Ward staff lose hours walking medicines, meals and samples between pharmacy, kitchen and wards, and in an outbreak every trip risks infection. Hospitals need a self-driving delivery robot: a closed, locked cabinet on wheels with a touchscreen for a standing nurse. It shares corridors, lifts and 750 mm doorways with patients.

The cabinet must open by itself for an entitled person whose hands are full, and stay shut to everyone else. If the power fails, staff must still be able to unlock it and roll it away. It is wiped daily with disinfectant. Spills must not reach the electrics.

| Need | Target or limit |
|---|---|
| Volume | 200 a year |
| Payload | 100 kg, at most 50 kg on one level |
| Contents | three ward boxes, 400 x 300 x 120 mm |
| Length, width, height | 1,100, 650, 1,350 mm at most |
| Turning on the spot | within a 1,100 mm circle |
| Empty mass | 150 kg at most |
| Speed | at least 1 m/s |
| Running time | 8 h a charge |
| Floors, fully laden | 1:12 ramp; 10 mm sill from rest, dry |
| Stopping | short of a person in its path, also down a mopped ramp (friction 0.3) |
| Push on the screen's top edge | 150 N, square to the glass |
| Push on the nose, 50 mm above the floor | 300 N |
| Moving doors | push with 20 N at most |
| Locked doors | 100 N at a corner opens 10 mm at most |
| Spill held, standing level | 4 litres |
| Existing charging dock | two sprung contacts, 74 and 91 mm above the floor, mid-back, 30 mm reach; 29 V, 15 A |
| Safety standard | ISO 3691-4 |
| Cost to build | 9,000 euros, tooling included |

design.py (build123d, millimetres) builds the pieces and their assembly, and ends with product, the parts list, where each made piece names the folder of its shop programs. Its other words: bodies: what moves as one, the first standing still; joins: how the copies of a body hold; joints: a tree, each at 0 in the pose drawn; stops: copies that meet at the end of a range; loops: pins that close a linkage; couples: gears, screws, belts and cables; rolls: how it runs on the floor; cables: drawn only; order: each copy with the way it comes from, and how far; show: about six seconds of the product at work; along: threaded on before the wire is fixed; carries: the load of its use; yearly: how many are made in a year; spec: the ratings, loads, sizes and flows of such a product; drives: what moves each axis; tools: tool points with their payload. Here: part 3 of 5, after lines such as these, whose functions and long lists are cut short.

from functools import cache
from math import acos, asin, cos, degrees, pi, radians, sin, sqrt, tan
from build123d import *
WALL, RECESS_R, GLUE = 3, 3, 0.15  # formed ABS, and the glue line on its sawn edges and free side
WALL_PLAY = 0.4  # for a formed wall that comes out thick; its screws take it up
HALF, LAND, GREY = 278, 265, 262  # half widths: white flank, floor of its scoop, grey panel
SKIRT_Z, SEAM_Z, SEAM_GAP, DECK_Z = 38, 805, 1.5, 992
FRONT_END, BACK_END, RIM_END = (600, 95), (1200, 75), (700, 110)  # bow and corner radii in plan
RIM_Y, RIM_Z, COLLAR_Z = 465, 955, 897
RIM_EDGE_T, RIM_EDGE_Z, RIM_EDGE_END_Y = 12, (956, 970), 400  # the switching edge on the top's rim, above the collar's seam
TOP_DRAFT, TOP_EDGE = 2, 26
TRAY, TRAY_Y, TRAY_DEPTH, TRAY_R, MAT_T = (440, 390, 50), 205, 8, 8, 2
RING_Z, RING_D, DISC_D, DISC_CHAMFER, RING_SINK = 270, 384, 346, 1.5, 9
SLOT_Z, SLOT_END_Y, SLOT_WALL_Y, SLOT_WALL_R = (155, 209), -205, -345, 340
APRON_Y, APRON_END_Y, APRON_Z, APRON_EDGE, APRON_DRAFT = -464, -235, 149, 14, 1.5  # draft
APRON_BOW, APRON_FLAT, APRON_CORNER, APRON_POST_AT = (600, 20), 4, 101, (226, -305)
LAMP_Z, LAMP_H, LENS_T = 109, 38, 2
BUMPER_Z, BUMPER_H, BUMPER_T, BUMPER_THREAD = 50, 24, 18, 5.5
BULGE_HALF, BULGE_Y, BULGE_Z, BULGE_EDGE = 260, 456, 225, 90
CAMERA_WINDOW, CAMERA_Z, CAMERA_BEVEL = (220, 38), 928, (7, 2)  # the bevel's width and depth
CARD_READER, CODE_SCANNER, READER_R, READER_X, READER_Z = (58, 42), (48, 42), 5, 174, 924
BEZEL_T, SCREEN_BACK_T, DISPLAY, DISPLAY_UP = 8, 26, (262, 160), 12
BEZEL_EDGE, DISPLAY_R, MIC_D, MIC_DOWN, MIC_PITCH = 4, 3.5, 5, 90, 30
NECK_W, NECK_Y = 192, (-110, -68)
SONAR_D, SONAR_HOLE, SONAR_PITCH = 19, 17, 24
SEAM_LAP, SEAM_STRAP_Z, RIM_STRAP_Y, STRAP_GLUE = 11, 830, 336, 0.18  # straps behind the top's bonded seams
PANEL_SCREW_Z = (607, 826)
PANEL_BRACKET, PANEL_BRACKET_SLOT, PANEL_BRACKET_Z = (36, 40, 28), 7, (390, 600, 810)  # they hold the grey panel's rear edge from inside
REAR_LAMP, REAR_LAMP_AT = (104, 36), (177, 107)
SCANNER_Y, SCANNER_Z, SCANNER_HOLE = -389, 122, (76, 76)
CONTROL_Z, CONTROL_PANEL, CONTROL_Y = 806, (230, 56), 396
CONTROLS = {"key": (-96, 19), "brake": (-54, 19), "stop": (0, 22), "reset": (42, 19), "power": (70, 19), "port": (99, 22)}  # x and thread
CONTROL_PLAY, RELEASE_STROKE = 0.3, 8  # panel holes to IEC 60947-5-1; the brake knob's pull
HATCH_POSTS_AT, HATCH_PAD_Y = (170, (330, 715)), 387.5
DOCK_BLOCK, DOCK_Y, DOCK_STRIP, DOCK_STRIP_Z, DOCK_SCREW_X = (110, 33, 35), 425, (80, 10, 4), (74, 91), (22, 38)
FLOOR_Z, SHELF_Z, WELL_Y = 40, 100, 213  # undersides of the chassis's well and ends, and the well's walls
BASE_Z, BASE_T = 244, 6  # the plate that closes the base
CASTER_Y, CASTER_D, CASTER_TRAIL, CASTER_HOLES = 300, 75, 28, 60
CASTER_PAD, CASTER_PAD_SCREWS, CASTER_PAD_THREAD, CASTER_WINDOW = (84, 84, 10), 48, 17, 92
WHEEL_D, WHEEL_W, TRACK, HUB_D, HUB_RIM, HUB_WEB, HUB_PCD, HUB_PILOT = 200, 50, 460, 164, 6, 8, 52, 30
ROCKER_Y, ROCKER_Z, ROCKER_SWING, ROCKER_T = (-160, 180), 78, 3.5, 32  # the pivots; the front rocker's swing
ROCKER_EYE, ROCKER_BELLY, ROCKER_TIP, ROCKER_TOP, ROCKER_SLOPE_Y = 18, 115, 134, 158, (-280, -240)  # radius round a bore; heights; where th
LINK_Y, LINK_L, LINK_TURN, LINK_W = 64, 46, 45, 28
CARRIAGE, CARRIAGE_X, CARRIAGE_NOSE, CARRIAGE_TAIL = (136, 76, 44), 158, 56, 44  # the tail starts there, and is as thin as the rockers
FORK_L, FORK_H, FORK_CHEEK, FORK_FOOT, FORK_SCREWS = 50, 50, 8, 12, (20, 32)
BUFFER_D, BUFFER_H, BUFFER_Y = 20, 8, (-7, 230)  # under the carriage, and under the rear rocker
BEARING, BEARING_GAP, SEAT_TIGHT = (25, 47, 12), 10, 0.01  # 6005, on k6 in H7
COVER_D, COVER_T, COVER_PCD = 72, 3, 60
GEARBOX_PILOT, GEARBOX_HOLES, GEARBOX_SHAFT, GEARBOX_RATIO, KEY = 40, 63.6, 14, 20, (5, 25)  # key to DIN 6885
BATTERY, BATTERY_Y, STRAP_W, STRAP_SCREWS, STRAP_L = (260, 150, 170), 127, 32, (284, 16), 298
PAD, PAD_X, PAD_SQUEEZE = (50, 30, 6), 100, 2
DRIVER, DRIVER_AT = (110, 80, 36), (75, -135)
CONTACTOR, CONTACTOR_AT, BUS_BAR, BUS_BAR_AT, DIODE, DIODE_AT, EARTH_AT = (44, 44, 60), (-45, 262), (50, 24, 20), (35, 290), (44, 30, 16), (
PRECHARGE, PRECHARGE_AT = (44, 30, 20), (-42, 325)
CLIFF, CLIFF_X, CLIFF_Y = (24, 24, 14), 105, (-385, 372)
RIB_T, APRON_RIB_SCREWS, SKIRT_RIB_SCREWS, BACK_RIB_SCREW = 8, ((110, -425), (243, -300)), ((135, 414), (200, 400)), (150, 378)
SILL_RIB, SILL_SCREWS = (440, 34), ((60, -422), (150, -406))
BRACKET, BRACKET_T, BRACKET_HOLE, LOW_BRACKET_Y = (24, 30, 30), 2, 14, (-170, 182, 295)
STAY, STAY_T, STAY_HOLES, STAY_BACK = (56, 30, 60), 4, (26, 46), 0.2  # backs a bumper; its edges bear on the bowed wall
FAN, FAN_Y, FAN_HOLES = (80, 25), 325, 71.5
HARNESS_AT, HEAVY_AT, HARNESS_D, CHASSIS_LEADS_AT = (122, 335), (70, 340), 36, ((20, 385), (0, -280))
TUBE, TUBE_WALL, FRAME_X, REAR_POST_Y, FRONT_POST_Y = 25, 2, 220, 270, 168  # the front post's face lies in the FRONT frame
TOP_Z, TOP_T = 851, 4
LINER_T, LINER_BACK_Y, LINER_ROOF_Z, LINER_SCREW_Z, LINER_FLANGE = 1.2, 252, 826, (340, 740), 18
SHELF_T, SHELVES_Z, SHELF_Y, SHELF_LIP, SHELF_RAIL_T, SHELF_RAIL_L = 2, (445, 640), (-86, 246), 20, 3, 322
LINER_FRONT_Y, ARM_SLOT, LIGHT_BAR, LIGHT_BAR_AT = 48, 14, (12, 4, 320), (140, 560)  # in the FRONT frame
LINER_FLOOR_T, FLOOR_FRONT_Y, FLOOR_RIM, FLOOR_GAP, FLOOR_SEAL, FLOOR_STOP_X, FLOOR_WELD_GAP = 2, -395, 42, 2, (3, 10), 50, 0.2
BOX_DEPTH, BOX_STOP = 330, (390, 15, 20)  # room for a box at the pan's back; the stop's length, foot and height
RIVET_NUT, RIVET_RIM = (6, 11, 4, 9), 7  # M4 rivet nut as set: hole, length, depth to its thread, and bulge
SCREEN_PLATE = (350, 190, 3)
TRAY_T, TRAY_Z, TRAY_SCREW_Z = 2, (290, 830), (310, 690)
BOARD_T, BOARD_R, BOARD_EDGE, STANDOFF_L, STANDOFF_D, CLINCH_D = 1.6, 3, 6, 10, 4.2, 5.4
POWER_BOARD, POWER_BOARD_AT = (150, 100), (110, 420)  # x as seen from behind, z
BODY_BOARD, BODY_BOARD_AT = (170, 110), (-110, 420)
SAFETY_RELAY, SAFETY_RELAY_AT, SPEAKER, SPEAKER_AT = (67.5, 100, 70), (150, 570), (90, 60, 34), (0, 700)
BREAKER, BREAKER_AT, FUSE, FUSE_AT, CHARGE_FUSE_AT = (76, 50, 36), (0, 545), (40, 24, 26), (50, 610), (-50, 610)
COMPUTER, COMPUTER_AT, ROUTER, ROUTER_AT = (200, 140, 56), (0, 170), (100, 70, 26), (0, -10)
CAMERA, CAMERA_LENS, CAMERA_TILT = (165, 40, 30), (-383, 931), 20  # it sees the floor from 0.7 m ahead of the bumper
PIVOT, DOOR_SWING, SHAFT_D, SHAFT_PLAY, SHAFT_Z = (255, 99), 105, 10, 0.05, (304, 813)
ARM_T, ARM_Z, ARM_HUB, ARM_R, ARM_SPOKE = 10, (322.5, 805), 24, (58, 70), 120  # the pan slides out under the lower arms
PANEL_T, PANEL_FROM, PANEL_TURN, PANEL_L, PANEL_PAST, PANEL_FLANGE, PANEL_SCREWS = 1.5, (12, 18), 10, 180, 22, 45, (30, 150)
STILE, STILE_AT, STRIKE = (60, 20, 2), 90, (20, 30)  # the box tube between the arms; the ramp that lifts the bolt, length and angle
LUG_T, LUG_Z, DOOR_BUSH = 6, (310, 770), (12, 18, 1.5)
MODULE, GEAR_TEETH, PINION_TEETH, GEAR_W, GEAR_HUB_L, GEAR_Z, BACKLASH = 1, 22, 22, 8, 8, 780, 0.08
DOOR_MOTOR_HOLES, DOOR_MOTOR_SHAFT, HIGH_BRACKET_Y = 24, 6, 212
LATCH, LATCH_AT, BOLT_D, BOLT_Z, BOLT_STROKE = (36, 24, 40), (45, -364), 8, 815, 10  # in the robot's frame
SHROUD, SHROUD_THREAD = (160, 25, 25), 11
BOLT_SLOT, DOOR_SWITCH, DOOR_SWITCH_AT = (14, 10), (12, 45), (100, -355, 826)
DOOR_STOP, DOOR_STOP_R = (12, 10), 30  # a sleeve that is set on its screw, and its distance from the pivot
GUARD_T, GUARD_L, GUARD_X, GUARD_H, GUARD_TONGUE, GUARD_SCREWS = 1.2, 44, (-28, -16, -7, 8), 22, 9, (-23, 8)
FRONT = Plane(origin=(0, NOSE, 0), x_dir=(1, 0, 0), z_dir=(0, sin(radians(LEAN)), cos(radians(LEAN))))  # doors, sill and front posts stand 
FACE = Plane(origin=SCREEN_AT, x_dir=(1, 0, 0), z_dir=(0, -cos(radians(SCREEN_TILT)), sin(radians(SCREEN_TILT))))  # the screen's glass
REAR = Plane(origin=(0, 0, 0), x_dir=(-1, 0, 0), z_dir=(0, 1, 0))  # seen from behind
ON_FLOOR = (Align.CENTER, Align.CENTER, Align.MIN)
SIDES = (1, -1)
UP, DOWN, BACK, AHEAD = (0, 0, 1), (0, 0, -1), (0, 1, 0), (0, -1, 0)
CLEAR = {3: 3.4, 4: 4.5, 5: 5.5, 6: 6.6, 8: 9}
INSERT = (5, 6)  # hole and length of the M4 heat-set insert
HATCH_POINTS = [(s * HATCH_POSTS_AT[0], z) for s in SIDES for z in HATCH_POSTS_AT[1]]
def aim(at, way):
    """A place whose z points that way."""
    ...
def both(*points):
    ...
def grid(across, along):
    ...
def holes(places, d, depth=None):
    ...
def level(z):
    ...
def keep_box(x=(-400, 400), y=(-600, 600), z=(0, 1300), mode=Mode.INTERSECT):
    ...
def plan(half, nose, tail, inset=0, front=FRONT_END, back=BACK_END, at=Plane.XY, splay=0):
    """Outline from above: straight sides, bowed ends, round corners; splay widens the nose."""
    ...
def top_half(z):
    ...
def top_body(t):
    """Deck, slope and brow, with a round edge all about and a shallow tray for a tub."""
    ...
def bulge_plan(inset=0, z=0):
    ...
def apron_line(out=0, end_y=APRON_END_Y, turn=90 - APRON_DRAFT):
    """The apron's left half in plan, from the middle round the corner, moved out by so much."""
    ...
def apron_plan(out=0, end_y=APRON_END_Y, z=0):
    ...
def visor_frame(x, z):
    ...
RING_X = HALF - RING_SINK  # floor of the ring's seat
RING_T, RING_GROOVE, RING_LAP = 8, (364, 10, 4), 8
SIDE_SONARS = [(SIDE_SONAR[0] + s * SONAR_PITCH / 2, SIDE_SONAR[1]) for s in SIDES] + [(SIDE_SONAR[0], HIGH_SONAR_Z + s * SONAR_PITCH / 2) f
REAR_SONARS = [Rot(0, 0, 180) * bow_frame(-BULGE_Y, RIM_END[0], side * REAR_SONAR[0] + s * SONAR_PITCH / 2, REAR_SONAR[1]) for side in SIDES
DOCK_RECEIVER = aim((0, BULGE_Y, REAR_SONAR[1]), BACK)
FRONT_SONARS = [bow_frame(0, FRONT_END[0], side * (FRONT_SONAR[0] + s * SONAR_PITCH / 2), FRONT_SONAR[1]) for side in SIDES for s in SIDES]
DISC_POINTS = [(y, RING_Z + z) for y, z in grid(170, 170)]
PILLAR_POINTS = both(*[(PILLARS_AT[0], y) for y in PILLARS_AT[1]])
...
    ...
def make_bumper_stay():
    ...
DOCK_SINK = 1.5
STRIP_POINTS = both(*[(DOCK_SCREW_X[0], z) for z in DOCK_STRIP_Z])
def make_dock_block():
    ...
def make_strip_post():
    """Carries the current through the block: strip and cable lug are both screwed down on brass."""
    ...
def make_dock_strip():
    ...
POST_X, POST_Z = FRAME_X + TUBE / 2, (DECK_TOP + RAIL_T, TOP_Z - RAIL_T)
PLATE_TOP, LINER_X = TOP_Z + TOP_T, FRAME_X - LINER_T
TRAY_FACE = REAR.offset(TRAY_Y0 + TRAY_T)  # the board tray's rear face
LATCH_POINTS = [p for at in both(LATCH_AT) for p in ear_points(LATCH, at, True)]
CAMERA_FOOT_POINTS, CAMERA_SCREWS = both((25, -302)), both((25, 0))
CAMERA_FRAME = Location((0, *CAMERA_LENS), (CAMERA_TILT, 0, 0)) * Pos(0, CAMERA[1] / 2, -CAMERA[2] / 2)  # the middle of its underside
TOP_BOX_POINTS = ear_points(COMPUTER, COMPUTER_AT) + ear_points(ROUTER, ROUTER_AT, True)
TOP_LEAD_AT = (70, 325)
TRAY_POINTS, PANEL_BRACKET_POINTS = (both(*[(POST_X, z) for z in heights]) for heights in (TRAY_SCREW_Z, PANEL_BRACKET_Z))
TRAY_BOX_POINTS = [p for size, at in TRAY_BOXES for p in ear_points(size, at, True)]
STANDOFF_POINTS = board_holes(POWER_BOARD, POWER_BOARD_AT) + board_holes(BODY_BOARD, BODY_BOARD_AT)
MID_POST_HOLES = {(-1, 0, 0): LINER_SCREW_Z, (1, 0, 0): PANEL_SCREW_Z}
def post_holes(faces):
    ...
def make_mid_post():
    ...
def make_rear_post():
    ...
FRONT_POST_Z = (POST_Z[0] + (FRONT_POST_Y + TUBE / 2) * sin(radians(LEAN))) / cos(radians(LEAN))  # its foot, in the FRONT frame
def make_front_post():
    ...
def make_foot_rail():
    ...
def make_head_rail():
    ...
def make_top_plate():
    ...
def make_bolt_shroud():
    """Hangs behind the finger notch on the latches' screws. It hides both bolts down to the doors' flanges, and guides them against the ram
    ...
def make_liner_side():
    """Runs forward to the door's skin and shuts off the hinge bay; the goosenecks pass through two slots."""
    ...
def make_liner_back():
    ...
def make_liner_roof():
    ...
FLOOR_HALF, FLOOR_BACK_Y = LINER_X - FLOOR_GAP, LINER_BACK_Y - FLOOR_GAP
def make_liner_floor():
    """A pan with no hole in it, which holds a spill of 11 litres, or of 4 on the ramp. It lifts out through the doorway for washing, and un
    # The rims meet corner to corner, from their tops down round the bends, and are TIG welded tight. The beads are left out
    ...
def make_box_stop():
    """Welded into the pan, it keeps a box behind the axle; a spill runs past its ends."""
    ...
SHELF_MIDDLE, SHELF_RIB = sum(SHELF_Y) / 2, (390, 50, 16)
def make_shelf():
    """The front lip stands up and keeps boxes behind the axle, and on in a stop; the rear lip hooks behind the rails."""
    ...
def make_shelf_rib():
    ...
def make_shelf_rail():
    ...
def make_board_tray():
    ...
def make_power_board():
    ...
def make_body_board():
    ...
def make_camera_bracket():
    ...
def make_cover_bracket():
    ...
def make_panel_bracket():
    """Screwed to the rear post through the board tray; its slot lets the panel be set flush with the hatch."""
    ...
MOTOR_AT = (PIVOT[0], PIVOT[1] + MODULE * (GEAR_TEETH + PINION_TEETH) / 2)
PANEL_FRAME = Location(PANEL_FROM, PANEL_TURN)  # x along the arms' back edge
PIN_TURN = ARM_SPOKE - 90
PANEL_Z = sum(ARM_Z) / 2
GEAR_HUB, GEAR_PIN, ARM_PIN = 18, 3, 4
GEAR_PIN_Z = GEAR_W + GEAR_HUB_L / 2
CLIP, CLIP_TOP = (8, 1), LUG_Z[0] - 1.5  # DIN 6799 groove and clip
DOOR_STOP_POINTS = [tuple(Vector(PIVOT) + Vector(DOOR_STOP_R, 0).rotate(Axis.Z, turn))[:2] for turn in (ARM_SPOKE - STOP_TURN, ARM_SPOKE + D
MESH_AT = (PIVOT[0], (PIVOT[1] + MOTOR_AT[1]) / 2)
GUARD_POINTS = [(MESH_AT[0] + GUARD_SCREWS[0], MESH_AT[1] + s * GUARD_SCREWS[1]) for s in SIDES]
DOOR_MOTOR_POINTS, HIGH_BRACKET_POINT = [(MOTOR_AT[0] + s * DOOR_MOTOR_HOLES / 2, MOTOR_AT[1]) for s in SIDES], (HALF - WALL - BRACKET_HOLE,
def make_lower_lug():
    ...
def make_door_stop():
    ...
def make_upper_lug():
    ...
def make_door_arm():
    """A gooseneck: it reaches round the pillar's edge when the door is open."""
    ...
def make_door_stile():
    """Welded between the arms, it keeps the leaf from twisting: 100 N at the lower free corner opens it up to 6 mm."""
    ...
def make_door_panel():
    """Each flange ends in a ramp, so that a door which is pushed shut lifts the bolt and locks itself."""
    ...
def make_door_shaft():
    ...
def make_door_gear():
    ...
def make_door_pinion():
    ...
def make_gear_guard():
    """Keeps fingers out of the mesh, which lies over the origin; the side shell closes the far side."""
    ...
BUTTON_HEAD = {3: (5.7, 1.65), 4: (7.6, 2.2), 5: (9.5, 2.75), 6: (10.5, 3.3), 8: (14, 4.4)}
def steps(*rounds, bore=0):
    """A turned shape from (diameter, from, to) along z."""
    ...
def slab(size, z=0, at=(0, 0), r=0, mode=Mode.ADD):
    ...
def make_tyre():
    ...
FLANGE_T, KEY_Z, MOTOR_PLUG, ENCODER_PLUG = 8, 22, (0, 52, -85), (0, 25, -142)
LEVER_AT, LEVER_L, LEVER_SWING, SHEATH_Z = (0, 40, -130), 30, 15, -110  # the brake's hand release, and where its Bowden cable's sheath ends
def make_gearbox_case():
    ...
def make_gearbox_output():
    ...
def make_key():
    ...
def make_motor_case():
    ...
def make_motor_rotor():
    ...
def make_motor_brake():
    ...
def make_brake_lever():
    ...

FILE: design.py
def make_motor_encoder():
    with BuildPart() as cap:
        add(steps((50, -149, -135)))
        add(steps((14, -141, -135)), mode=Mode.SUBTRACT)
    return cap.part


# A caster's origin lies on the floor under its swivel.
CASTER_PLATE_T = 4


def make_caster_plate():
    with BuildPart() as plate:
        slab((80, 80, -CASTER_PLATE_T), SHELF_Z, r=8)
        add(steps((54, 89, SHELF_Z - CASTER_PLATE_T)))
        add(steps((16.06, 89, 94), (30.2, 93.9, 98.1)), mode=Mode.SUBTRACT)
        holes(grid(CASTER_HOLES, CASTER_HOLES), CLEAR[8])
    return plate.part


def make_caster_fork():
    with BuildPart() as fork:
        add(steps((58, 83, 89), (16, 89, 94), (30, 94, 98)))
        with BuildSketch(Plane.YZ.offset(16), Plane.YZ.offset(-19)):
            Polygon((-20, 84), (CASTER_TRAIL - 8, CASTER_D / 2 - 8), (CASTER_TRAIL + 11, CASTER_D / 2 - 2), (CASTER_TRAIL + 4, 70), (20, 84), align=None)
            with Locations((CASTER_TRAIL, CASTER_D / 2)):
                Circle(12)
        extrude(amount=3)
        with Locations((0, CASTER_TRAIL, CASTER_D / 2)):
            Cylinder(5, 44, rotation=(0, 90, 0))
    return fork.part


def make_caster_wheel():
    with BuildPart() as wheel:
        Cylinder(CASTER_D / 2, 30)
        fillet(wheel.edges().filter_by(GeomType.CIRCLE), 7)
        Cylinder(10, 31.8)
        Hole(5.03)
    return wheel.part


def eared_box(size, pair=False, fins=0):
    """An electric unit with mounting ears; fins cool it."""
    with BuildPart() as box:
        slab(size, r=3)
        slab((size[0] + 2 * EAR, min(size[1], 24) if pair else size[1] - 12, EAR_T), r=3)
        holes(ear_points(size, pair=pair), CLEAR[4])
        for k in range(fins):
            slab((5, size[1], -8), size[2], ((k - (fins - 1) / 2) * 9, 0), mode=Mode.SUBTRACT)
    return box.part


def with_terminals(size, across, d=8, pair=True):
    with BuildPart() as box:
        add(eared_box(size, pair))
        with Locations(*both((across / 2, 0, size[2]))):
            Cylinder(d / 2, 8, align=ON_FLOOR)
    return box.part


def make_driver():
    with BuildPart() as box:
        add(eared_box(DRIVER, fins=9))
        for s in SIDES:  # plug-in terminals: motor behind, supply and bus ahead
            slab((84, 12, 14), 8, (0, s * (DRIVER[1] / 2 + 6)))
    return box.part


def make_computer():
    with BuildPart() as box:
        add(eared_box(COMPUTER, fins=21))
        for s in SIDES:
            for x in (-70, -35, 0, 35, 70):  # keyed sockets
                slab((18, 8, 12), 14, (x, s * (COMPUTER[1] / 2 + 4)))
    return box.part


def make_router():
    with BuildPart() as box:
        add(eared_box(ROUTER, True))
        with Locations(*both((38, -20, ROUTER[2]))):  # antennas
            Cone(6, 4, 85, align=ON_FLOOR)
    return box.part


def make_speaker():
    with BuildPart() as box:
        add(eared_box(SPEAKER, True))
        with Locations((0, 0, SPEAKER[2] - 8)):
            Cone(8, 26, 8, align=ON_FLOOR, mode=Mode.SUBTRACT)
    return box.part


BATTERY_PLUG, BATTERY_PLUG_AT, HANDLE, HANDLE_Y = (46, 36, 20), (95, 54), (120, 10, 31), 52


def make_battery():
    with BuildPart() as pack:
        slab(BATTERY, r=8)
        for s in SIDES:  # handles
            slab(HANDLE, BATTERY[2], (0, s * HANDLE_Y), 3)
            slab((HANDLE[0] - 16, HANDLE[1], HANDLE[2] - 6), BATTERY[2], (0, s * HANDLE_Y), mode=Mode.SUBTRACT)
        slab(BATTERY_PLUG, BATTERY[2], BATTERY_PLUG_AT, 3)
    return pack.part


def make_main_switch():
    with BuildPart() as breaker:
        add(with_terminals(BREAKER, BREAKER[0] - 16))
        slab((12, 22, 10), BREAKER[2], r=2)
    return breaker.part


def make_cliff_sensor():
    with BuildPart() as sensor:
        add(eared_box(CLIFF, True))
        holes(both((5, 0, CLIFF[2])), 7, 2)
    return sensor.part


def make_floor_seal():
    t, height = FLOOR_SEAL
    with BuildPart() as tape:
        keep_box((-FLOOR_HALF - t, FLOOR_HALF + t), (FLOOR_FRONT_Y, FLOOR_BACK_Y + t), (FLOOR_RIM - height, FLOOR_RIM), Mode.ADD)
        keep_box((-FLOOR_HALF, FLOOR_HALF), (FLOOR_FRONT_Y, FLOOR_BACK_Y), mode=Mode.SUBTRACT)
    return tape.part


def make_buffer():
    """Rubber, on its M6 stud."""
    return steps((BUFFER_D, 0, BUFFER_H), (6, -6, 0))


def make_scanner():
    with BuildPart() as scanner:
        slab((60, 60, 34), r=6)
        with Locations((0, 0, 34)):
            Cone(29, 27, 48, align=ON_FLOOR)
        holes(SCANNER_SCREWS, 4, 9)
    return scanner.part


def make_camera():
    with BuildPart() as camera:
        slab(CAMERA, r=4)
        holes([aim((x, -CAMERA[1] / 2, CAMERA[2] / 2), AHEAD) for x in (-40, 0, 38)], 14, 2)
        holes(CAMERA_SCREWS, 4, 9)
    return camera.part


def make_card_reader():
    with BuildPart() as reader:
        slab((*CARD_READER, -26), -0.6, r=READER_R)
        for x in (-12, 13):
            slab((20, 16, -2), 0, (x, 5), 4, Mode.SUBTRACT)
        holes([(x, -12) for x in (-18, -6, 6, 18)], 5, 2)
    return reader.part


def make_code_scanner():
    with BuildPart() as scanner:
        slab((*CODE_SCANNER, -26), -0.6, r=READER_R)
        holes([(0, 0)], 16, 6)
    return scanner.part


def make_sonar():
    with BuildPart() as head:
        add(steps((SONAR_D, 0, 1), (SONAR_HOLE - 0.2, -16, 0)))
        with Locations((0, 0, -WALL - 4.1)):  # barb
            Cone(SONAR_HOLE / 2 - 0.1, SONAR_HOLE / 2 + 0.5, 4, align=ON_FLOOR)
        add(steps((SONAR_D - 3, 0, 1), bore=SONAR_D - 5), mode=Mode.SUBTRACT)
    return head.part


DISPLAY_T, CONTROLLER, CONTROLLER_UP = 6, (150, 50, 11), 60


def make_display():
    with BuildPart() as display:
        slab((DISPLAY[0] + 24, DISPLAY[1] + 22, -DISPLAY_T), -BEZEL_T, r=3)
        slab((DISPLAY[0] - 1, DISPLAY[1] - 1, BEZEL_T - 2), -BEZEL_T, r=3)
        slab((*CONTROLLER[:2], -CONTROLLER[2]), -BEZEL_T - DISPLAY_T, (0, CONTROLLER_UP), 3)  # its sockets face down, toward the neck
    return display.part


def make_microphones():
    with BuildPart() as strip:
        slab((9 * MIC_PITCH, 16, -5), -BEZEL_T)
        add(steps((HOME_D - 1, -BEZEL_T, -0.5)))
    return strip.part


def make_fan():
    size, height = FAN
    with BuildPart() as fan:
        slab((size, size, height), r=5)
        Hole(size / 2 - 2)
        add(steps((32, 0, height - 3)))
        for z in (0, height - 2):  # finger guards
            with Locations((0, 0, z)):
                with PolarLocations(26, 4):
                    Box(26, 4, 2, align=ON_FLOOR)
            for d in (48, 62):
                add(steps((d + 2, z, z + 2), bore=d - 2))
        with Locations((0, 0, 13)):
            with PolarLocations(25, 7):
                Box(22, 18, 1.5, rotation=(40, 0, 0))
        holes(grid(FAN_HOLES, FAN_HOLES), CLEAR[4])
    return fan.part


BARREL_L, RING_NUT_T = 14, 3


def grommet(d, t):
    return steps((d + 6, -2, 0), (d, 0, t), (d + 6, t, t + 2), bore=d - 6)


def panel_part(d, head, depth):
    """A button or socket on a thread of d."""
    return steps(*head, (d, -BARREL_L, 0), (d - 2, -depth, -BARREL_L))

def make_rivet_nut():
    hole, length, plain, bulge = RIVET_NUT
    with BuildPart() as body:
        add(steps((hole + 0.03, -length, 0), (bulge, -plain, -TUBE_WALL), bore=4))
        with Locations((0, 0, (hole - RIVET_RIM) / 2)):
            Cone(hole / 2, RIVET_RIM / 2, (RIVET_RIM - hole) / 2, align=ON_FLOOR)
        holes([(0, 0)], CLEAR[4], plain)
    return body.part


def make_stop_button():
    with BuildPart() as button:
        add(panel_part(CONTROLS["stop"][1], ((29, 0, 9), (18, 9, 18), (40, 18, 30)), 42))
        fillet(button.edges().group_by(Axis.Z)[-1], 7)
    return button.part


RELEASE_L, BOWDEN_D, BOWDEN_X, RELEASE_LEAD = 46, 4, 3, (0, 5.5)
BOWDEN_R, BOWDEN_CORNER = 50, 110  # the sheaths' bends, and their first corner's depth behind the control panel


def make_release_barrel():
    """Holds the knob's return spring, and two contacts that are forced open in the first millimetre of its pull."""
    with BuildPart() as barrel:
        add(panel_part(CONTROLS["brake"][1], ((22, 0, 2),), RELEASE_L))
        add(steps((8.06, -8, 2), (12.1, -12.05 - RELEASE_STROKE, -8)), mode=Mode.SUBTRACT)
        holes([aim((x, 0, -RELEASE_L), DOWN) for x, in both((BOWDEN_X,))], BOWDEN_D + 0.2, RELEASE_L - 12)
        holes([aim((*RELEASE_LEAD, -RELEASE_L), DOWN)], 3.2, 6)
    return barrel.part


def make_release_knob():
    return steps((12, -12 - RELEASE_STROKE, -8 - RELEASE_STROKE), (8, -8 - RELEASE_STROKE, 2), (14, 2, 10), (28, 10, 15))


def make_key_release():
    with BuildPart() as lock:
        add(panel_part(CONTROLS["key"][1], ((22, 0, 3),), RELEASE_L))
        slab((2, 8, -12), 3, mode=Mode.SUBTRACT)
    return lock.part


def make_port():
    with BuildPart() as port:
        add(panel_part(CONTROLS["port"][1], ((26, 0, 2),), 26))
        slab((13, 5.5, -10), 2, mode=Mode.SUBTRACT)
    return port.part


def bumper(half_path, y, t, screws):
    """A rubber switching edge of D section on its rail; t is signed as y."""
    with BuildPart() as edge:
        with BuildSketch(Plane.YZ) as section:
            with Locations((y + t / 2, BUMPER_Z)):
                Rectangle(abs(t), BUMPER_H)
            fillet(section.vertices().group_by(Axis.X)[0 if t < 0 else -1], 9)
        sweep(path=half_path)
        mirror(about=Plane.YZ)
        holes(screws, 4, BUMPER_THREAD)
    return edge.part


def make_front_bumper():
    return bumper(apron_line(0, None, 76), APRON_Y, -BUMPER_T, FRONT_BUMPER_SCREWS)


def make_rear_bumper():
    bow, corner = RIM_END
    with BuildLine() as path:
        middle = JernArc((0, BULGE_Y), (1, 0), bow, -degrees(asin((BULGE_HALF - corner) / (bow - corner))))
        JernArc(middle @ 1, middle % 1, corner, -45)
    return bumper(path.wire(), BULGE_Y, BUMPER_T, REAR_BUMPER_SCREWS)


def make_rim_edge():
    """A smaller switching edge, bonded round the back of the top's rim, which the rear bumper leads by only 9 mm."""
    low, high = RIM_EDGE_Z
    rows = ((low, 4), (low + 4, 0), (high - 4, 0), (high, 4))
    with BuildPart() as edge:
        loft([plan(top_half(z), 0, RIM_Y - (z - RIM_Z) * tan(radians(TOP_DRAFT)), bevel - RIM_EDGE_T, back=RIM_END, at=level(z)) for z, bevel in rows], ruled=True)
        keep_box(y=(RIM_EDGE_END_Y, 500))
        add(top_body(0), mode=Mode.SUBTRACT)
    return edge.part


def lamp_strip(outer, inner, x, y):
    """Lamps on tape, stuck to a rib's edge; the left one."""
    with BuildPart() as strip:
        extrude(outer, RIB_T / 2 - 0.2, both=True)
        extrude(inner, RIB_T, both=True, mode=Mode.SUBTRACT)
        keep_box(x=x, y=y, z=(-10, 10))
    return strip.part


def make_light_bar():
    with BuildPart() as bar:
        Box(LIGHT_BAR[1], LIGHT_BAR[0], LIGHT_BAR[2], align=(Align.MIN, Align.CENTER, Align.CENTER))
    return bar.part


# The door motor hangs under its face, z = 0.
DOOR_MOTOR_L = 84


def make_door_motor():
    with BuildPart() as motor:
        add(steps((32, -36, 0), (28, -DOOR_MOTOR_L, -36), (DOOR_BUSH[0] - 0.05, 0, 2)))
        add(steps((DOOR_MOTOR_SHAFT + 0.04, -12, 2), (20.2, -20.1, -11.9)), mode=Mode.SUBTRACT)
        holes(both((DOOR_MOTOR_HOLES / 2, 0)), 3, 6)
    return motor.part


def make_door_motor_shaft():
    with BuildPart() as shaft:
        add(steps((20, -20, -12), (DOOR_MOTOR_SHAFT - 0.02, -12, GEAR_Z - LUG_Z[1] + GEAR_W + GEAR_HUB_L)))
        slab((2, 8, 30), 12, (DOOR_MOTOR_SHAFT / 2 + 0.5, 0), mode=Mode.SUBTRACT)
    return shaft.part


def make_latch():
    with BuildPart() as latch:
        add(eared_box(LATCH, True))
        add(steps((BOLT_D + 0.08, 0, 10), (14, 10, 16 + BOLT_STROKE)), mode=Mode.SUBTRACT)
    return latch.part


def make_bolt():
    with BuildPart() as bolt:
        add(steps((BOLT_D, BOLT_Z - PLATE_TOP, 10), (13.8, 10, 16)))
        chamfer(bolt.edges().group_by(Axis.Z)[0], 1.5)
    return bolt.part


def make_front_lamps():
    return lamp_strip(apron_plan(-12), apron_plan(-14), (152, 300), (-500, -254))


def make_rear_lamps():
    return lamp_strip(bulge_plan(12), bulge_plan(14), (120, 300), (380, 500))


# ---------------------------------------------------------------- where the pieces stand; the left copies come first

FLIP = Rot(180, 0, 0)


def spots(points, z, way=UP):
    return [aim((x, y, z), way) for x, y in points]


def flanks(x, points, way=1):
    """On both flanks; z points outward, or inward."""
    return [aim((s * x, y, z), (s * way, 0, 0)) for s in SIDES for y, z in points]


def facing(*points):
    """As drawn on the left, turned about on the right."""
    return [Location((s * x, y, z), 90 * (1 - s)) for s in SIDES for x, y, z in points]


def over(z):
    """As drawn on the left, turned over on the right."""
    return [Location((0, 0, z), (0, 90 * (1 - s), 0)) for s in SIDES]


def within(frame, places):
    return [frame * (place if isinstance(place, Location) else Pos(*place)) for place in places]


def drives(*stations, points=((0, 0),), turn=Location()):
    return [Plane((0, 0, AXLE_Z), (0, s, 0), (s, 0, 0)).location * Pos(u, v, x) * turn for s in SIDES for x in stations for u, v in points]


def doors(at, *heights, turn=0, then=Location()):
    return [FRONT.location * Location((s * at[0], at[1], z), 90 - s * (90 - turn)) * then for s in SIDES for z in heights]


def leaves(*heights, then=(Location(),)):
    return [FRONT.location * over(z)[k] * place for k in (0, 1) for z in heights for place in then]


def on_tray(points, z=0, turn=Location()):
    return [TRAY_FACE.location * Pos(x, y, z) * turn for x, y in points]


def on_screen(points, z=0, turn=Location()):
    return [FACE.location * Pos(x, y, z) * turn for x, y in points]


def on_neck(end, z):
    return [end * Pos(x, 0, z) for x in NECK_SCREWS_X]


ALONG_X = Rot(0, 90, 0)
PINION_TURN = (270 + (90 - PIN_TURN) * GEAR_TEETH / PINION_TEETH + 180 / PINION_TEETH) % (360 / PINION_TEETH)  # a gap faces the gear's tooth
LUG_TOPS = [z + LUG_T for z in LUG_Z]
SCREEN_FLOOR = -BEZEL_T - SCREEN_BACK_T
STRIP_Y = DOCK_Y + DOCK_BLOCK[1] - DOCK_SINK
BATTERY_Z, BOARD_Z = WELL_Z + SHEET_T, STANDOFF_L - TRAY_T
TRAY_FLOOR = DECK_Z - TRAY_DEPTH
ROCKER_FRAMES = [Plane((s * ROCKER_X, 0, 0), BACK, (1, 0, 0)).location for s in SIDES]
PIVOTS = [aim((s * ROCKER_X, y, z), (1, 0, 0)) for s in SIDES for y, z in EYES]
CASTER_PADS = [Pos(x, y, CASTER_SEAT) * FLIP for x, y in CASTER_POINTS]
WASHER_T = 0.8
CLIP_FACES = [Pos(0, 0, s * (CLIP_SEAT + PIN_CLIP[1] / 2) - PIN_CLIP[1] / 2) for s in SIDES]


def control(name):
    return aim((CONTROLS[name][0], CONTROL_Y, CONTROL_Z), BACK)


PLACES = {
    "Grey panel": [Pos(s * (GREY - WALL / 2), 0) for s in SIDES],
    "Panel boss": flanks(FRAME_X + TUBE, [(0, z) for z in PANEL_SCREW_Z]),
    "Light ring": flanks(RING_X, [(0, RING_Z)]),
    "Ring lamps": flanks(RING_X, [(0, RING_Z)]),
    "Disc": flanks(RING_X + RING_T, [(0, RING_Z)]),
    "Disc boss": flanks(RING_X, DISC_POINTS),
    "Disc insert": flanks(RING_X, DISC_POINTS, -1),
    "Disc screw": flanks(RING_X - WALL, DISC_POINTS, -1),
    "Panel screw": flanks(GREY, [(0, z) for z in PANEL_SCREW_Z]),
    "Side sonar": flanks(HALF, SIDE_SONARS),
    "Low bracket": facing(*[(x, y, z - BRACKET_T) for x, y, z in LOW_BRACKETS]),
    "Low bracket screw": [aim((x, y, z - BRACKET_T), DOWN) for (x, y), (*_, z) in zip(LOW_BRACKET_POINTS, 2 * LOW_BRACKETS)],
    "Panel bracket": [Plane((s * (GREY - WALL), TRAY_Y0 + TRAY_T, z), (s, 0, 0), BACK).location for s in SIDES for z in PANEL_BRACKET_Z],
    "Panel bracket screw": [aim((x, TRAY_Y0 + TRAY_T + BRACKET_T, z), BACK) for x, z in PANEL_BRACKET_POINTS],
    "High bracket": doors((HALF - WALL, HIGH_BRACKET_Y), LUG_TOPS[1]),
    "High bracket screw": doors(HIGH_BRACKET_POINT, LUG_TOPS[1] + BRACKET_T),
    "Front lens": [Pos(0, 0, LAMP_Z - LAMP_H / 2)],
    "Apron rib": [Pos(0, 0, ENDS_Z)],
    "Apron insert": spots(both(*APRON_RIB_SCREWS), ENDS_Z, DOWN),
    "Apron screw": spots(both(*APRON_RIB_SCREWS), SHELF_Z, DOWN),
    "Apron post": spots(APRON_POST_POINTS, ENDS_Z),
    "Slot screw": spots(APRON_POST_POINTS, apron_top(APRON_POST_AT[1] + BUTTON_HEAD[4][0] / 2)),
    "Apron post screw": spots(APRON_POST_POINTS, SHELF_Z, DOWN),
    "Front lamps": over(ENDS_Z + RIB_T / 2),
    "Slot wall": [Pos(0, SLOT_WALL_Y, SLOT_Z[1] - SLOT_WALL_H / 2)],
    "Slot roof": [Pos(0, 0, SLOT_Z[1])],
    "Sill": [FRONT.location],
    "Sill rib": [Pos(0, 0, BASE_Z - RIB_T)],
    "Sill insert": spots(both(*SILL_SCREWS), BASE_Z),
    "Sill screw": spots(both(*SILL_SCREWS), DECK_TOP),
    "Front sonar": within(FRONT.location, FRONT_SONARS),
    "Bumper stay": STAY_FRAMES,
    "Corner stay": CORNER_STAY_FRAMES,
    "Stay screw": spots(STAY_POINTS, SHELF_Z - STAY_T, DOWN),
    "Corner stay screw": spots(CORNER_STAY_POINTS, SHELF_Z - STAY_T, DOWN),
    "Bumper screw": [place * Pos(0, 0, -WALL - STAY_BACK - STAY_T) * FLIP for place in STAYED_SCREWS],
    "Bumper wall screw": [place * Pos(0, 0, -WALL) * FLIP for place in WALL_SCREWS],
    "Rear lens": [place * Pos(0, 0, -REAR_LAMP_AT[1]) for place in over(REAR_LAMP_AT[1])],
    "Skirt rib": [Pos(0, 0, ENDS_Z)],
    "Rear sonar": REAR_SONARS,
    "Dock receiver": [DOCK_RECEIVER],
    "Skirt insert": spots(both(*SKIRT_RIB_SCREWS), ENDS_Z, DOWN),
    "Skirt screw": spots(both(*SKIRT_RIB_SCREWS), SHELF_Z, DOWN),
    "Rear lamps": over(ENDS_Z + RIB_T / 2),
    "Back rib": [Pos(0, 0, z) for z in (DECK_TOP, PLATE_TOP)],
    "Back rib screw": [place for z in (DECK_TOP, PLATE_TOP) for place in spots(both(BACK_RIB_SCREW), z + RIB_T)],
    "Stop button": [control("stop")],
    "Push button": [control("reset")],
    "Power button": [control("power")],
    "Key release": [control("key")],
    "Release barrel": [control("brake")],
    "Release knob": [control("brake")],
    "Service port": [control("port")],
    "Large ring nut": [control(name) * Pos(0, 0, -WALL) * FLIP for name in ("stop", "port")],
    "Small ring nut": [control(name) * Pos(0, 0, -WALL) * FLIP for name in ("key", "brake", "reset", "power")],
    "Hatch screw": [aim((x, HATCH_PAD_Y, z), BACK) for x, z in HATCH_POINTS],
    "Mat": [Pos(0, TRAY_Y, TRAY_FLOOR)],
    "Seam strap": [Location((s * (HALF - 1.5 * WALL - STRAP_GLUE), 0, SEAM_Z), (0, -s * TOP_DRAFT, 0)) * Pos(0, 0, -SEAM_Z) for s in SIDES],
    "Top screw": spots(PILLAR_POINTS, TRAY_FLOOR),
    "Camera pane": [visor_frame(0, CAMERA_Z) * Pos(0, 0, -WALL) * Rot(-90, 0, 0)],
    "Card reader": [visor_frame(-READER_X, READER_Z)],
    "Code scanner": [visor_frame(READER_X, READER_Z)],
    "Visor insert": spots(VISOR_FOOT_POINTS, PLATE_TOP, DOWN),
    "Visor screw": spots(VISOR_FOOT_POINTS, TOP_Z, DOWN),
    "Bezel": [FACE.location],
    "Screen back": [FACE.location],
    "Display": on_screen([(0, DISPLAY_UP)]),
    "Microphones": on_screen([(0, -MIC_DOWN)]),
    "Screen plate": on_screen([(0, 0)], SCREEN_FLOOR + WALL),
    "Bezel boss": on_screen(BEZEL_POINTS, SCREEN_FLOOR + WALL + SCREEN_PLATE[2]),
    "Bezel insert": on_screen(BEZEL_POINTS, SCREEN_FLOOR + WALL + SCREEN_PLATE[2], FLIP),
    "Bezel screw": on_screen(BEZEL_POINTS, SCREEN_FLOOR, FLIP),
    "Left cheek": [Pos(NECK_W / 2 - CHEEK_T, 0)],
    "Right cheek": [Pos(CHEEK_T - NECK_W / 2, 0)],
    "Neck plate": [NECK_FOOT * Pos(0, 0, WALL + WALL_PLAY)],
    "Screen carrier": [Pos(0, 0, CARRIER_Z)],
    "Neck bush": [end * Pos(0, 0, WALL) for end in (NECK_HEAD, NECK_FOOT)],
    "Screen screw": on_neck(NECK_HEAD, WALL + SCREEN_PLATE[2]),
    "Neck screw": on_neck(NECK_FOOT, DECK_Z - CARRIER_Z),
    # Base
    "Caster plate": spots(CASTER_POINTS, 0),
    "Caster fork": spots(CASTER_POINTS, 0),
    "Caster wheel": [Pos(x, y + CASTER_TRAIL, CASTER_D / 2) * ALONG_X for x, y in CASTER_POINTS],
    "Caster pad": CASTER_PADS,
    "Pad screw": [pad * Pos(x, y, CASTER_PAD[2]) for pad in CASTER_PADS for x, y in CASTER_PAD_POINTS],
    "Caster bolt": [pad * Pos(x, y, CASTER_PAD[2] + CASTER_PLATE_T) for pad in CASTER_PADS for x, y in CASTER_BOLTS],
    "Base post": spots(BASE_POST_POINTS, ENDS_Z),
    "Post screw": spots(BASE_POST_POINTS, SHELF_Z, DOWN),
    "Well post": spots(WELL_POST_POINTS, WELL_Z),
    "Well post screw": spots(WELL_POST_POINTS, FLOOR_Z, DOWN),
    "Front buffer": spots(BUFFER_POINTS[0], WELL_Z),
    "Rear buffer": spots(BUFFER_POINTS[1], ENDS_Z),
    "Pivot fork": spots(FORK_POINTS_AT, WELL_Z),
    "Fork screw": spots(FORK_POINTS, FLOOR_Z, DOWN),
    "Pivot pin": PIVOTS,
    "Pivot clip": [pivot * face for pivot in PIVOTS for face in CLIP_FACES],
    "Base plate": [Pos(0, 0, BASE_Z)],
    "Base plate screw": spots(BASE_POST_POINTS + WELL_POST_POINTS, DECK_TOP),
    "Base grommet": spots(both(HARNESS_AT, HEAVY_AT), BASE_Z),
    "Chassis grommet": spots(CHASSIS_LEADS_AT, SHELF_Z),
    "Fan": [Pos(0, FAN_Y, DECK_TOP)],
    "Fan screw": spots(FAN_POINTS, DECK_TOP + FAN[1]),
    "Battery tray": [Pos(0, BATTERY_Y, WELL_Z)],
    "Battery": [Pos(0, BATTERY_Y, BATTERY_Z)],
    "Battery pad": spots(both((PAD_X, BATTERY_Y)), BATTERY_Z + BATTERY[2] - PAD_SQUEEZE),
    "Battery strap": [Pos(0, BATTERY_Y, BATTERY_Z)],
    "Strap screw": spots(STRAP_POINTS, BATTERY_Z + SHEET_T),
    "Servo driver": spots(both(DRIVER_AT), WELL_Z),
    "Driver screw": spots(DRIVER_POINTS, WELL_Z + EAR_T),
    "Contactor": spots([CONTACTOR_AT], ENDS_Z),
    "Bus bar": spots([BUS_BAR_AT], ENDS_Z),
    "Dock diode": spots([DIODE_AT], ENDS_Z),
    "Precharge": spots([PRECHARGE_AT], ENDS_Z),
    "Earth screw": spots([EARTH_AT], ENDS_Z),
    "Cliff sensor": [Pos(x, y, SHELF_Z) * FLIP for x, y in CLIFF_POINTS],
    "Cliff screw": spots(CLIFF_SCREWS, SHELF_Z - EAR_T, DOWN),
    "Switchgear screw": spots(SWITCHGEAR_POINTS, ENDS_Z + EAR_T),
    "Scanner bracket": [Pos(0, SCANNER_Y, SHELF_Z - SHEET_T)],
    "Laser scanner": [Pos(0, SCANNER_Y, SCANNER_Z)],
    "Scanner screw": spots([(x, SCANNER_Y + y) for x, y in SCANNER_SCREWS], SCANNER_Z - SHEET_T, DOWN),
    "Scanner foot screw": spots(SCANNER_FEET, SHELF_Z - SHEET_T, DOWN),
    "Dock strip": [REAR.offset(STRIP_Y).location * Pos(0, z) for z in DOCK_STRIP_Z],
    "Strip screw": [aim((x, STRIP_Y + DOCK_STRIP[2], z), BACK) for x, z in STRIP_POINTS],
    "Strip post": [aim((x, DOCK_Y, z), BACK) for x, z in STRIP_POINTS],
    "Lug washer": [aim((x, DOCK_Y, z), AHEAD) for x, z in STRIP_POINTS],
    "Lug screw": [aim((x, DOCK_Y - WASHER_T, z), AHEAD) for x, z in STRIP_POINTS],
    "Dock screw": spots(DOCK_POINTS, ENDS_Z),
    # Drive units
    "Carriage": [Plane((s * CARRIAGE_X, 0, AXLE_Z), BACK, (s, 0, 0)).location for s in SIDES],
    "Pivot bush": [pivot * turn * Pos(0, 0, ROCKER_T / 2) for pivot in PIVOTS for turn in (Location(), FLIP)],
    "Front rocker": ROCKER_FRAMES,
    "Rocker": ROCKER_FRAMES,
    "Rocker link": [frame * Location((LINK_LOW.X, LINK_LOW.Y, s * (FORK_GAP + FORK_CHEEK) / 2), LINK_TURN) for frame in ROCKER_FRAMES for s in SIDES],
    "Rocker screw": spots(ROCKER_POINTS, ROCKER_TOP),
    "Brake lever": drives(CARRIAGE_X + LEVER_AT[2], points=[LEVER_AT[:2]]),
    "Outer ring": drives(SEAT_X, SEAT_X + SEAT_DEPTH - BEARING[2]),
    "Inner ring": drives(SEAT_X, SEAT_X + SEAT_DEPTH - BEARING[2]),
    "Outer spacer": drives(SEAT_X + BEARING[2]),
    "Inner spacer": drives(SEAT_X + BEARING[2]),
    "Bearing cover": drives(SEAT_X + SEAT_DEPTH),
    "Cover screw": drives(SEAT_X + SEAT_DEPTH + COVER_T, points=COVER_POINTS),
    "Axle": drives(SEAT_X),
    "Circlip": drives(SEAT_X - CIRCLIP[1]),
    "Key": drives(CARRIAGE_X + KEY_Z, points=[(GEARBOX_SHAFT / 2 - 3, 0)]),
    **{name: drives(CARRIAGE_X) for name in ("Gearbox case", "Gearbox output", "Motor case", "Motor stator", "Motor rotor", "Motor brake", "Motor encoder")},
    "Gearbox screw": drives(CARRIAGE_X - FLANGE_T, points=GEARBOX_POINTS, turn=FLIP),
    "Hub": drives(HUB_X),
    "Tyre": drives(HUB_X),
    "Hub screw": drives(WEB_X + HUB_WEB, points=HUB_POINTS),
    # Cabinet
    "Foot rail": spots(both((RAIL_X, 0)), DECK_TOP),
    "Head rail": spots(both((RAIL_X, 0)), POST_Z[1]),
    "Front post": within(FRONT.location, both((POST_X, FRONT_POST_Y + TUBE / 2, FRONT_POST_Z))),
    "Mid post": facing((POST_X, 0, POST_Z[0])),
    "Rear post": spots(both((POST_X, REAR_POST_Y)), POST_Z[0]),
    "Mid rivet nut": [post * hole for post in facing((POST_X, 0, POST_Z[0])) for hole in post_holes(MID_POST_HOLES)],
    "Rear rivet nut": [Pos(s * POST_X, REAR_POST_Y, POST_Z[0]) * hole for s in SIDES for hole in post_holes({(-s, 0, 0): LINER_SCREW_Z, BACK: TRAY_SCREW_Z + PANEL_BRACKET_Z})],
    "Foot screw": spots(FOOT_POINTS, POST_Z[0]),
    "Head screw": spots(HEAD_POINTS, PLATE_TOP),
    "Liner floor": [Pos(0, 0, DECK_TOP)],
    "Floor seal": [Pos(0, 0, DECK_TOP)],
    "Box stop": [Pos(0, FLOOR_BACK_Y - LINER_FLOOR_T - BOX_DEPTH, DECK_TOP + LINER_FLOOR_T)],
    "Floor stop": spots(FLOOR_STOP_POINTS, DECK_TOP),
    "Floor screw": spots(FLOOR_STOP_POINTS, DECK_TOP + DOOR_STOP[1]),
    "Liner side": spots(both((FRAME_X - LINER_T / 2, 0)), 0),
    "Liner roof": [Pos(0, 0, LINER_ROOF_Z)],
    "Liner screw": flanks(LINER_X, [(0, z) for z in LINER_SCREW_Z], -1) + flanks(LINER_X - LINER_T, [(REAR_POST_Y, z) for z in LINER_SCREW_Z], -1),
    "Shelf rail": facing(*[(LINER_X, SHELF_MIDDLE, z) for z in SHELVES_Z]),
    "Shelf": [Pos(0, 0, z) for z in SHELVES_Z],
    "Shelf rib": [Pos(0, SHELF_MIDDLE, z) for z in SHELVES_Z],
    "Light bar": within(FRONT.location, facing((FRAME_X, *LIGHT_BAR_AT))),
    "Board tray": [TRAY_FACE.location],
    "Tray screw": on_tray(TRAY_POINTS),
    "Standoff": on_tray(STANDOFF_POINTS, -TRAY_T),
    "Power board": on_tray([POWER_BOARD_AT], BOARD_Z),
    "Body board": on_tray([BODY_BOARD_AT], BOARD_Z),
    "Board screw": on_tray(STANDOFF_POINTS, BOARD_Z + BOARD_T),
    "Clinch nut": on_tray(TRAY_BOX_POINTS, -TRAY_T, FLIP),
    "Safety relay": on_tray([SAFETY_RELAY_AT]),
    "Speaker": on_tray([SPEAKER_AT]),
    "Main switch": on_tray([BREAKER_AT]),
    "Fuse": on_tray([FUSE_AT]),
    "Charge fuse": on_tray([CHARGE_FUSE_AT]),
    "Tray box screw": on_tray(TRAY_BOX_POINTS, EAR_T),
    "Hatch post": on_tray(HATCH_POINTS),
    "Hatch post screw": on_tray(HATCH_POINTS, -TRAY_T, FLIP),
    "Top plate": [Pos(0, 0, TOP_Z)],
    "Top grommet": spots(both(TOP_LEAD_AT), TOP_Z),
    "Pillar": spots(PILLAR_POINTS, PLATE_TOP),
    "Pillar screw": spots(PILLAR_POINTS, TOP_Z, DOWN),
    "Computer": spots([COMPUTER_AT], PLATE_TOP),
    "Router": spots([ROUTER_AT], PLATE_TOP),
    "Latch": spots(both(LATCH_AT), PLATE_TOP),
    "Latch bolt": spots(both(LATCH_AT), PLATE_TOP),
    "Bolt shroud": [Pos(0, LATCH_AT[1], TOP_Z - SHROUD[2])],
    "Latch screw": spots(LATCH_POINTS, PLATE_TOP + EAR_T),
    "Top box screw": spots(TOP_BOX_POINTS, PLATE_TOP + EAR_T),
    "Door switch": [Pos(at) for at in both(DOOR_SWITCH_AT)],
    "Switch nut": [aim((x, y, z), way) for x, y, _ in both(DOOR_SWITCH_AT) for z, way in ((PLATE_TOP, UP), (TOP_Z, DOWN))],
    "Camera": [CAMERA_FRAME],

    "Camera screw": [CAMERA_FRAME * Pos(x, y, -SHEET_T) * FLIP for x, y in CAMERA_SCREWS],
    "Camera foot screw": spots(CAMERA_FOOT_POINTS, PLATE_TOP + SHEET_T),
    # Doors
    "Left door": [FRONT.location],
    "Right door": [FRONT.location],
    "Door arm": leaves(*ARM_Z),
    "Door stile": leaves(PANEL_Z, then=[PANEL_FRAME * Pos(STILE_AT, -STILE[1] / 2)]),
    "Door panel": leaves(PANEL_Z, then=[PANEL_FRAME]),
    "Door screw": leaves(*ARM_Z, then=[PANEL_FRAME * aim((x, PANEL_T, 0), BACK) for x in PANEL_SCREWS]),
    "Lower lug": leaves(LUG_Z[0] + LUG_T / 2),
    "Upper lug": leaves(LUG_Z[1] + LUG_T / 2),
    "Door bush": doors(PIVOT, *LUG_TOPS),
    "Door stop": [doors(at, LUG_TOPS[0])[k] for k in (0, 1) for at in DOOR_STOP_POINTS],
    "Door stop screw": [doors(at, LUG_TOPS[0] + DOOR_STOP[1])[k] for k in (0, 1) for at in DOOR_STOP_POINTS],
    "Gear guard": doors(MESH_AT, LUG_TOPS[1]),
    "Guard screw": [doors(at, LUG_TOPS[1] + GUARD_T)[k] for k in (0, 1) for at in GUARD_POINTS],
    "Door shaft": doors(PIVOT, SHAFT_Z[0], turn=PIN_TURN),
    "Door gear": doors(PIVOT, GEAR_Z, turn=PIN_TURN),
    "Arm pin": doors(PIVOT, ARM_Z[1], turn=PIN_TURN, then=ALONG_X * Pos(0, 0, -ARM_HUB / 2)),
    "Gear pin": doors(PIVOT, GEAR_Z + GEAR_PIN_Z, turn=PIN_TURN, then=ALONG_X * Pos(0, 0, -GEAR_HUB / 2)),
    "Shaft clip": doors(PIVOT, CLIP_TOP - CLIP[1], turn=180),
    "Door motor": doors(MOTOR_AT, LUG_Z[1]),
    "Door motor shaft": doors(MOTOR_AT, LUG_Z[1], turn=PINION_TURN),
    "Door motor screw": [place * Pos(s * DOOR_MOTOR_HOLES / 2, 0) for place in doors(MOTOR_AT, LUG_TOPS[1]) for s in SIDES],
    "Door pinion": doors(MOTOR_AT, GEAR_Z, turn=PINION_TURN),
    "Pinion screw": doors(MOTOR_AT, GEAR_Z + GEAR_PIN_Z, turn=PINION_TURN, then=Pos(DOOR_MOTOR_SHAFT / 2 + 5.5, 0) * ALONG_X),
}

# Screws in metal are set with medium threadlocker.
SCREWS = {
    ("ISO7380", 3, 6): ["Board screw", "Guard screw"],
    ("ISO7380", 3, 8): ["Lug screw"],
    ("ISO7380", 3, 10): ["Door motor screw"],
    ("ISO7380", 4, 6): ["Low bracket screw", "Scanner foot screw", "Camera foot screw", "Cliff screw"],
    ("ISO7380", 4, 8): ["Disc screw", "High bracket screw", "Driver screw", "Switchgear screw", "Scanner screw", "Tray box screw", "Top box screw", "Camera screw", "Door screw",
                        "Strap screw", "Stay screw", "Corner stay screw", "Bumper wall screw"],
    ("ISO7380", 4, 10): ["Apron screw", "Skirt screw", "Visor screw", "Hatch screw", "Cover screw", "Hatch post screw", "Slot screw", "Apron post screw"],
    ("ISO7380", 4, 12): ["Back rib screw", "Pillar screw", "Bezel screw", "Screen screw", "Liner screw", "Tray screw", "Bumper screw"],
    ("ISO7380", 4, 16): ["Latch screw", "Panel bracket screw"],
    ("ISO7380", 4, 20): ["Top screw"],
    ("ISO7380", 4, 25): ["Neck screw"],
    ("ISO7380", 4, 30): ["Fan screw", "Panel screw"],
    ("ISO7380", 6, 10): ["Head screw", "Earth screw"],
    ("ISO7380", 6, 12): ["Foot screw"],
    ("ISO7380", 6, 16): ["Post screw", "Well post screw", "Fork screw", "Door stop screw", "Floor screw"],
    ("ISO7380", 8, 16): ["Caster bolt"],
    ("ISO4762", 5, 18): ["Gearbox screw"],
    ("ISO4762", 6, 16): ["Hub screw"],
    ("ISO4762", 6, 30): ["Rocker screw"],
    ("ISO10642", 3, 12): ["Strip screw"],
    ("ISO10642", 4, 12): ["Sill screw"],
    ("ISO10642", 4, 16): ["Dock screw"],
    ("ISO10642", 6, 20): ["Base plate screw"],
    ("ISO10642", 8, 25): ["Pad screw"],
    ("ISO4026", 4, 6): ["Pinion screw"],
}
SCREW_OF = {name: size for size, names in SCREWS.items() for name in names}


def placed(name, piece):
    return [place * piece for place in PLACES[name]]


if __name__ == "__main__":
    insert = steps((INSERT[0], -INSERT[1], 0), bore=4)
    button = panel_part(CONTROLS["power"][1], ((22, 0, 2), (15, 2, 3)), 32)
    assembly = Compound(children=[
        Location() * make_left_side(),  # Left side-1
        Location() * make_right_side(),  # Right side-1
        *placed("Grey panel", make_grey_panel()),  # Grey panel
        *placed("Panel boss", make_panel_boss()),  # Panel boss
        *placed("Light ring", make_light_ring()),  # Light ring
        *placed("Disc", make_disc()),  # Disc
        *placed("Disc boss", make_disc_boss()),  # Disc boss
        *placed("Low bracket", make_cover_bracket()),  # Low bracket
        *placed("High bracket", make_cover_bracket()),  # High bracket
        *placed("Panel bracket", make_panel_bracket()),  # Panel bracket
        Location() * make_apron(),  # Apron-1
        *placed("Front lens", make_front_lens()),  # Front lens
        *placed("Apron rib", make_apron_rib()),  # Apron rib
        *placed("Apron post", make_apron_post()),  # Apron post
        *placed("Slot wall", make_slot_wall()),  # Slot wall
        *placed("Slot roof", make_slot_roof()),  # Slot roof
        *placed("Sill", make_sill()),  # Sill
        *placed("Sill rib", make_sill_rib()),  # Sill rib
        Location() * make_rear_skirt(),  # Rear skirt-1
        *placed("Rear lens", make_rear_lens()),  # Rear lens
        *placed("Skirt rib", make_skirt_rib()),  # Skirt rib
        *placed("Back rib", make_back_rib()),  # Back rib
        Location() * make_rear_top(),  # Rear top-1
        Location() * make_hatch(),  # Hatch-1
        Location() * make_top_cover(),  # Top cover-1
        Location() * make_left_trim(),  # Left trim-1
        Location() * make_right_trim(),  # Right trim-1
        Location() * make_collar(),  # Collar-1
        *placed("Seam strap", make_seam_strap()),  # Seam strap
        Location() * make_rim_strap(),  # Rim strap-1
        *placed("Mat", make_mat()),  # Mat
        Location() * make_visor(),  # Visor-1
        Location() * make_visor_foot(),  # Visor foot-1
        *placed("Camera pane", make_camera_pane()),  # Camera pane
        Location() * make_neck(),  # Neck-1
        *placed("Left cheek", make_left_cheek()),  # Left cheek
        *placed("Right cheek", make_right_cheek()),  # Right cheek
        *placed("Neck plate", make_neck_plate()),  # Neck plate
        *placed("Screen carrier", make_screen_carrier()),  # Screen carrier
        *placed("Screen plate", make_screen_plate()),  # Screen plate
        *placed("Screen back", make_screen_back()),  # Screen back
        *placed("Bezel", make_bezel()),  # Bezel
        *placed("Bezel boss", make_bezel_boss()),  # Bezel boss
        Location() * make_chassis(),  # Chassis-1
        *placed("Base post", make_base_post()),  # Base post
        *placed("Well post", make_well_post()),  # Well post
        *placed("Pivot fork", make_pivot_fork()),  # Pivot fork
        *placed("Pivot pin", make_pivot_pin()),  # Pivot pin
        *placed("Front rocker", make_front_rocker()),  # Front rocker
        *placed("Rocker", make_rocker()),  # Rocker
        *placed("Rocker link", make_rocker_link()),  # Rocker link
        *placed("Caster pad", make_caster_pad()),  # Caster pad
        *placed("Base plate", make_base_plate()),  # Base plate
        *placed("Battery tray", make_battery_tray()),  # Battery tray
        *placed("Battery pad", make_battery_pad()),  # Battery pad
        *placed("Battery strap", make_battery_strap()),  # Battery strap
        *placed("Scanner bracket", make_scanner_bracket()),  # Scanner bracket
        *placed("Bumper stay", make_bumper_stay()),  # Bumper stay
        *placed("Corner stay", make_bumper_stay()),  # Corner stay
        Location() * make_dock_block(),  # Dock block-1
        *placed("Dock strip", make_dock_strip()),  # Dock strip
        *placed("Strip post", make_strip_post()),  # Strip post
        *placed("Carriage", make_carriage()),  # Carriage
        *placed("Outer spacer", make_outer_spacer()),  # Outer spacer
        *placed("Inner spacer", make_inner_spacer()),  # Inner spacer
        *placed("Bearing cover", make_bearing_cover()),  # Bearing cover
        *placed("Axle", make_axle()),  # Axle
        *placed("Hub", make_hub()),  # Hub
        *placed("Foot rail", make_foot_rail()),  # Foot rail
        *placed("Head rail", make_head_rail()),  # Head rail
        *placed("Front post", make_front_post()),  # Front post
        *placed("Mid post", make_mid_post()),  # Mid post
        *placed("Rear post", make_rear_post()),  # Rear post
        *placed("Lower lug", make_lower_lug()),  # Lower lug
        *placed("Upper lug", make_upper_lug()),  # Upper lug
        *placed("Liner floor", make_liner_floor()),  # Liner floor
        *placed("Floor stop", make_door_stop()),  # Floor stop
        *placed("Box stop", make_box_stop()),  # Box stop
        *placed("Liner side", make_liner_side()),  # Liner side
        Location() * make_liner_back(),  # Liner back-1
        *placed("Liner roof", make_liner_roof()),  # Liner roof
        *placed("Shelf rail", make_shelf_rail()),  # Shelf rail
        *placed("Shelf", make_shelf()),  # Shelf
        *placed("Shelf rib", make_shelf_rib()),  # Shelf rib
        *placed("Board tray", make_board_tray()),  # Board tray
        *placed("Power board", make_power_board()),  # Power board
        *placed("Body board", make_body_board()),  # Body board
        *placed("Hatch post", make_hatch_post()),  # Hatch post
        *placed("Top plate", make_top_plate()),  # Top plate
        *placed("Bolt shroud", make_bolt_shroud()),  # Bolt shroud
        *placed("Pillar", make_pillar()),  # Pillar
        Location() * make_camera_bracket(),  # Camera bracket-1
        *placed("Left door", make_left_door()),  # Left door
        *placed("Right door", make_right_door()),  # Right door
        *placed("Door arm", make_door_arm()),  # Door arm
        *placed("Door stile", make_door_stile()),  # Door stile
        *placed("Door panel", make_door_panel()),  # Door panel
        *placed("Door shaft", make_door_shaft()),  # Door shaft
        *placed("Door gear", make_door_gear()),  # Door gear
        *placed("Door pinion", make_door_pinion()),  # Door pinion
        *placed("Door stop", make_door_stop()),  # Door stop
        *placed("Gear guard", make_gear_guard()),  # Gear guard
        *placed("Mid rivet nut", make_rivet_nut()),  # Mid rivet nut
        *placed("Rear rivet nut", make_rivet_nut()),  # Rear rivet nut
        *placed("Tyre", make_tyre()),  # Tyre
        *placed("Gearbox case", make_gearbox_case()),  # Gearbox case
        *placed("Gearbox output", make_gearbox_output()),  # Gearbox output
        *placed("Motor case", make_motor_case()),  # Motor case
        *placed("Motor rotor", make_motor_rotor()),  # Motor rotor
        *placed("Motor brake", make_motor_brake()),  # Motor brake
        *placed("Brake lever", make_brake_lever()),  # Brake lever
        *placed("Motor encoder", make_motor_encoder()),  # Motor encoder
        *placed("Key", make_key()),  # Key
        *placed("Caster plate", make_caster_plate()),  # Caster plate
        *placed("Caster fork", make_caster_fork()),  # Caster fork
        *placed("Caster wheel", make_caster_wheel()),  # Caster wheel
        *placed("Battery", make_battery()),  # Battery
        *placed("Servo driver", make_driver()),  # Servo driver
        *placed("Computer", make_computer()),  # Computer
        *placed("Router", make_router()),  # Router
        *placed("Speaker", make_speaker()),  # Speaker
        *placed("Laser scanner", make_scanner()),  # Laser scanner
        *placed("Camera", make_camera()),  # Camera
        *placed("Card reader", make_card_reader()),  # Card reader
        *placed("Code scanner", make_code_scanner()),  # Code scanner
        *placed("Front sonar", make_sonar()),  # Front sonar
        *placed("Side sonar", make_sonar()),  # Side sonar
        *placed("Rear sonar", make_sonar()),  # Rear sonar
        *placed("Dock receiver", make_sonar()),  # Dock receiver
        *placed("Cliff sensor", make_cliff_sensor()),  # Cliff sensor
        *placed("Display", make_display()),  # Display
        *placed("Microphones", make_microphones()),  # Microphones
        *placed("Fan", make_fan()),  # Fan
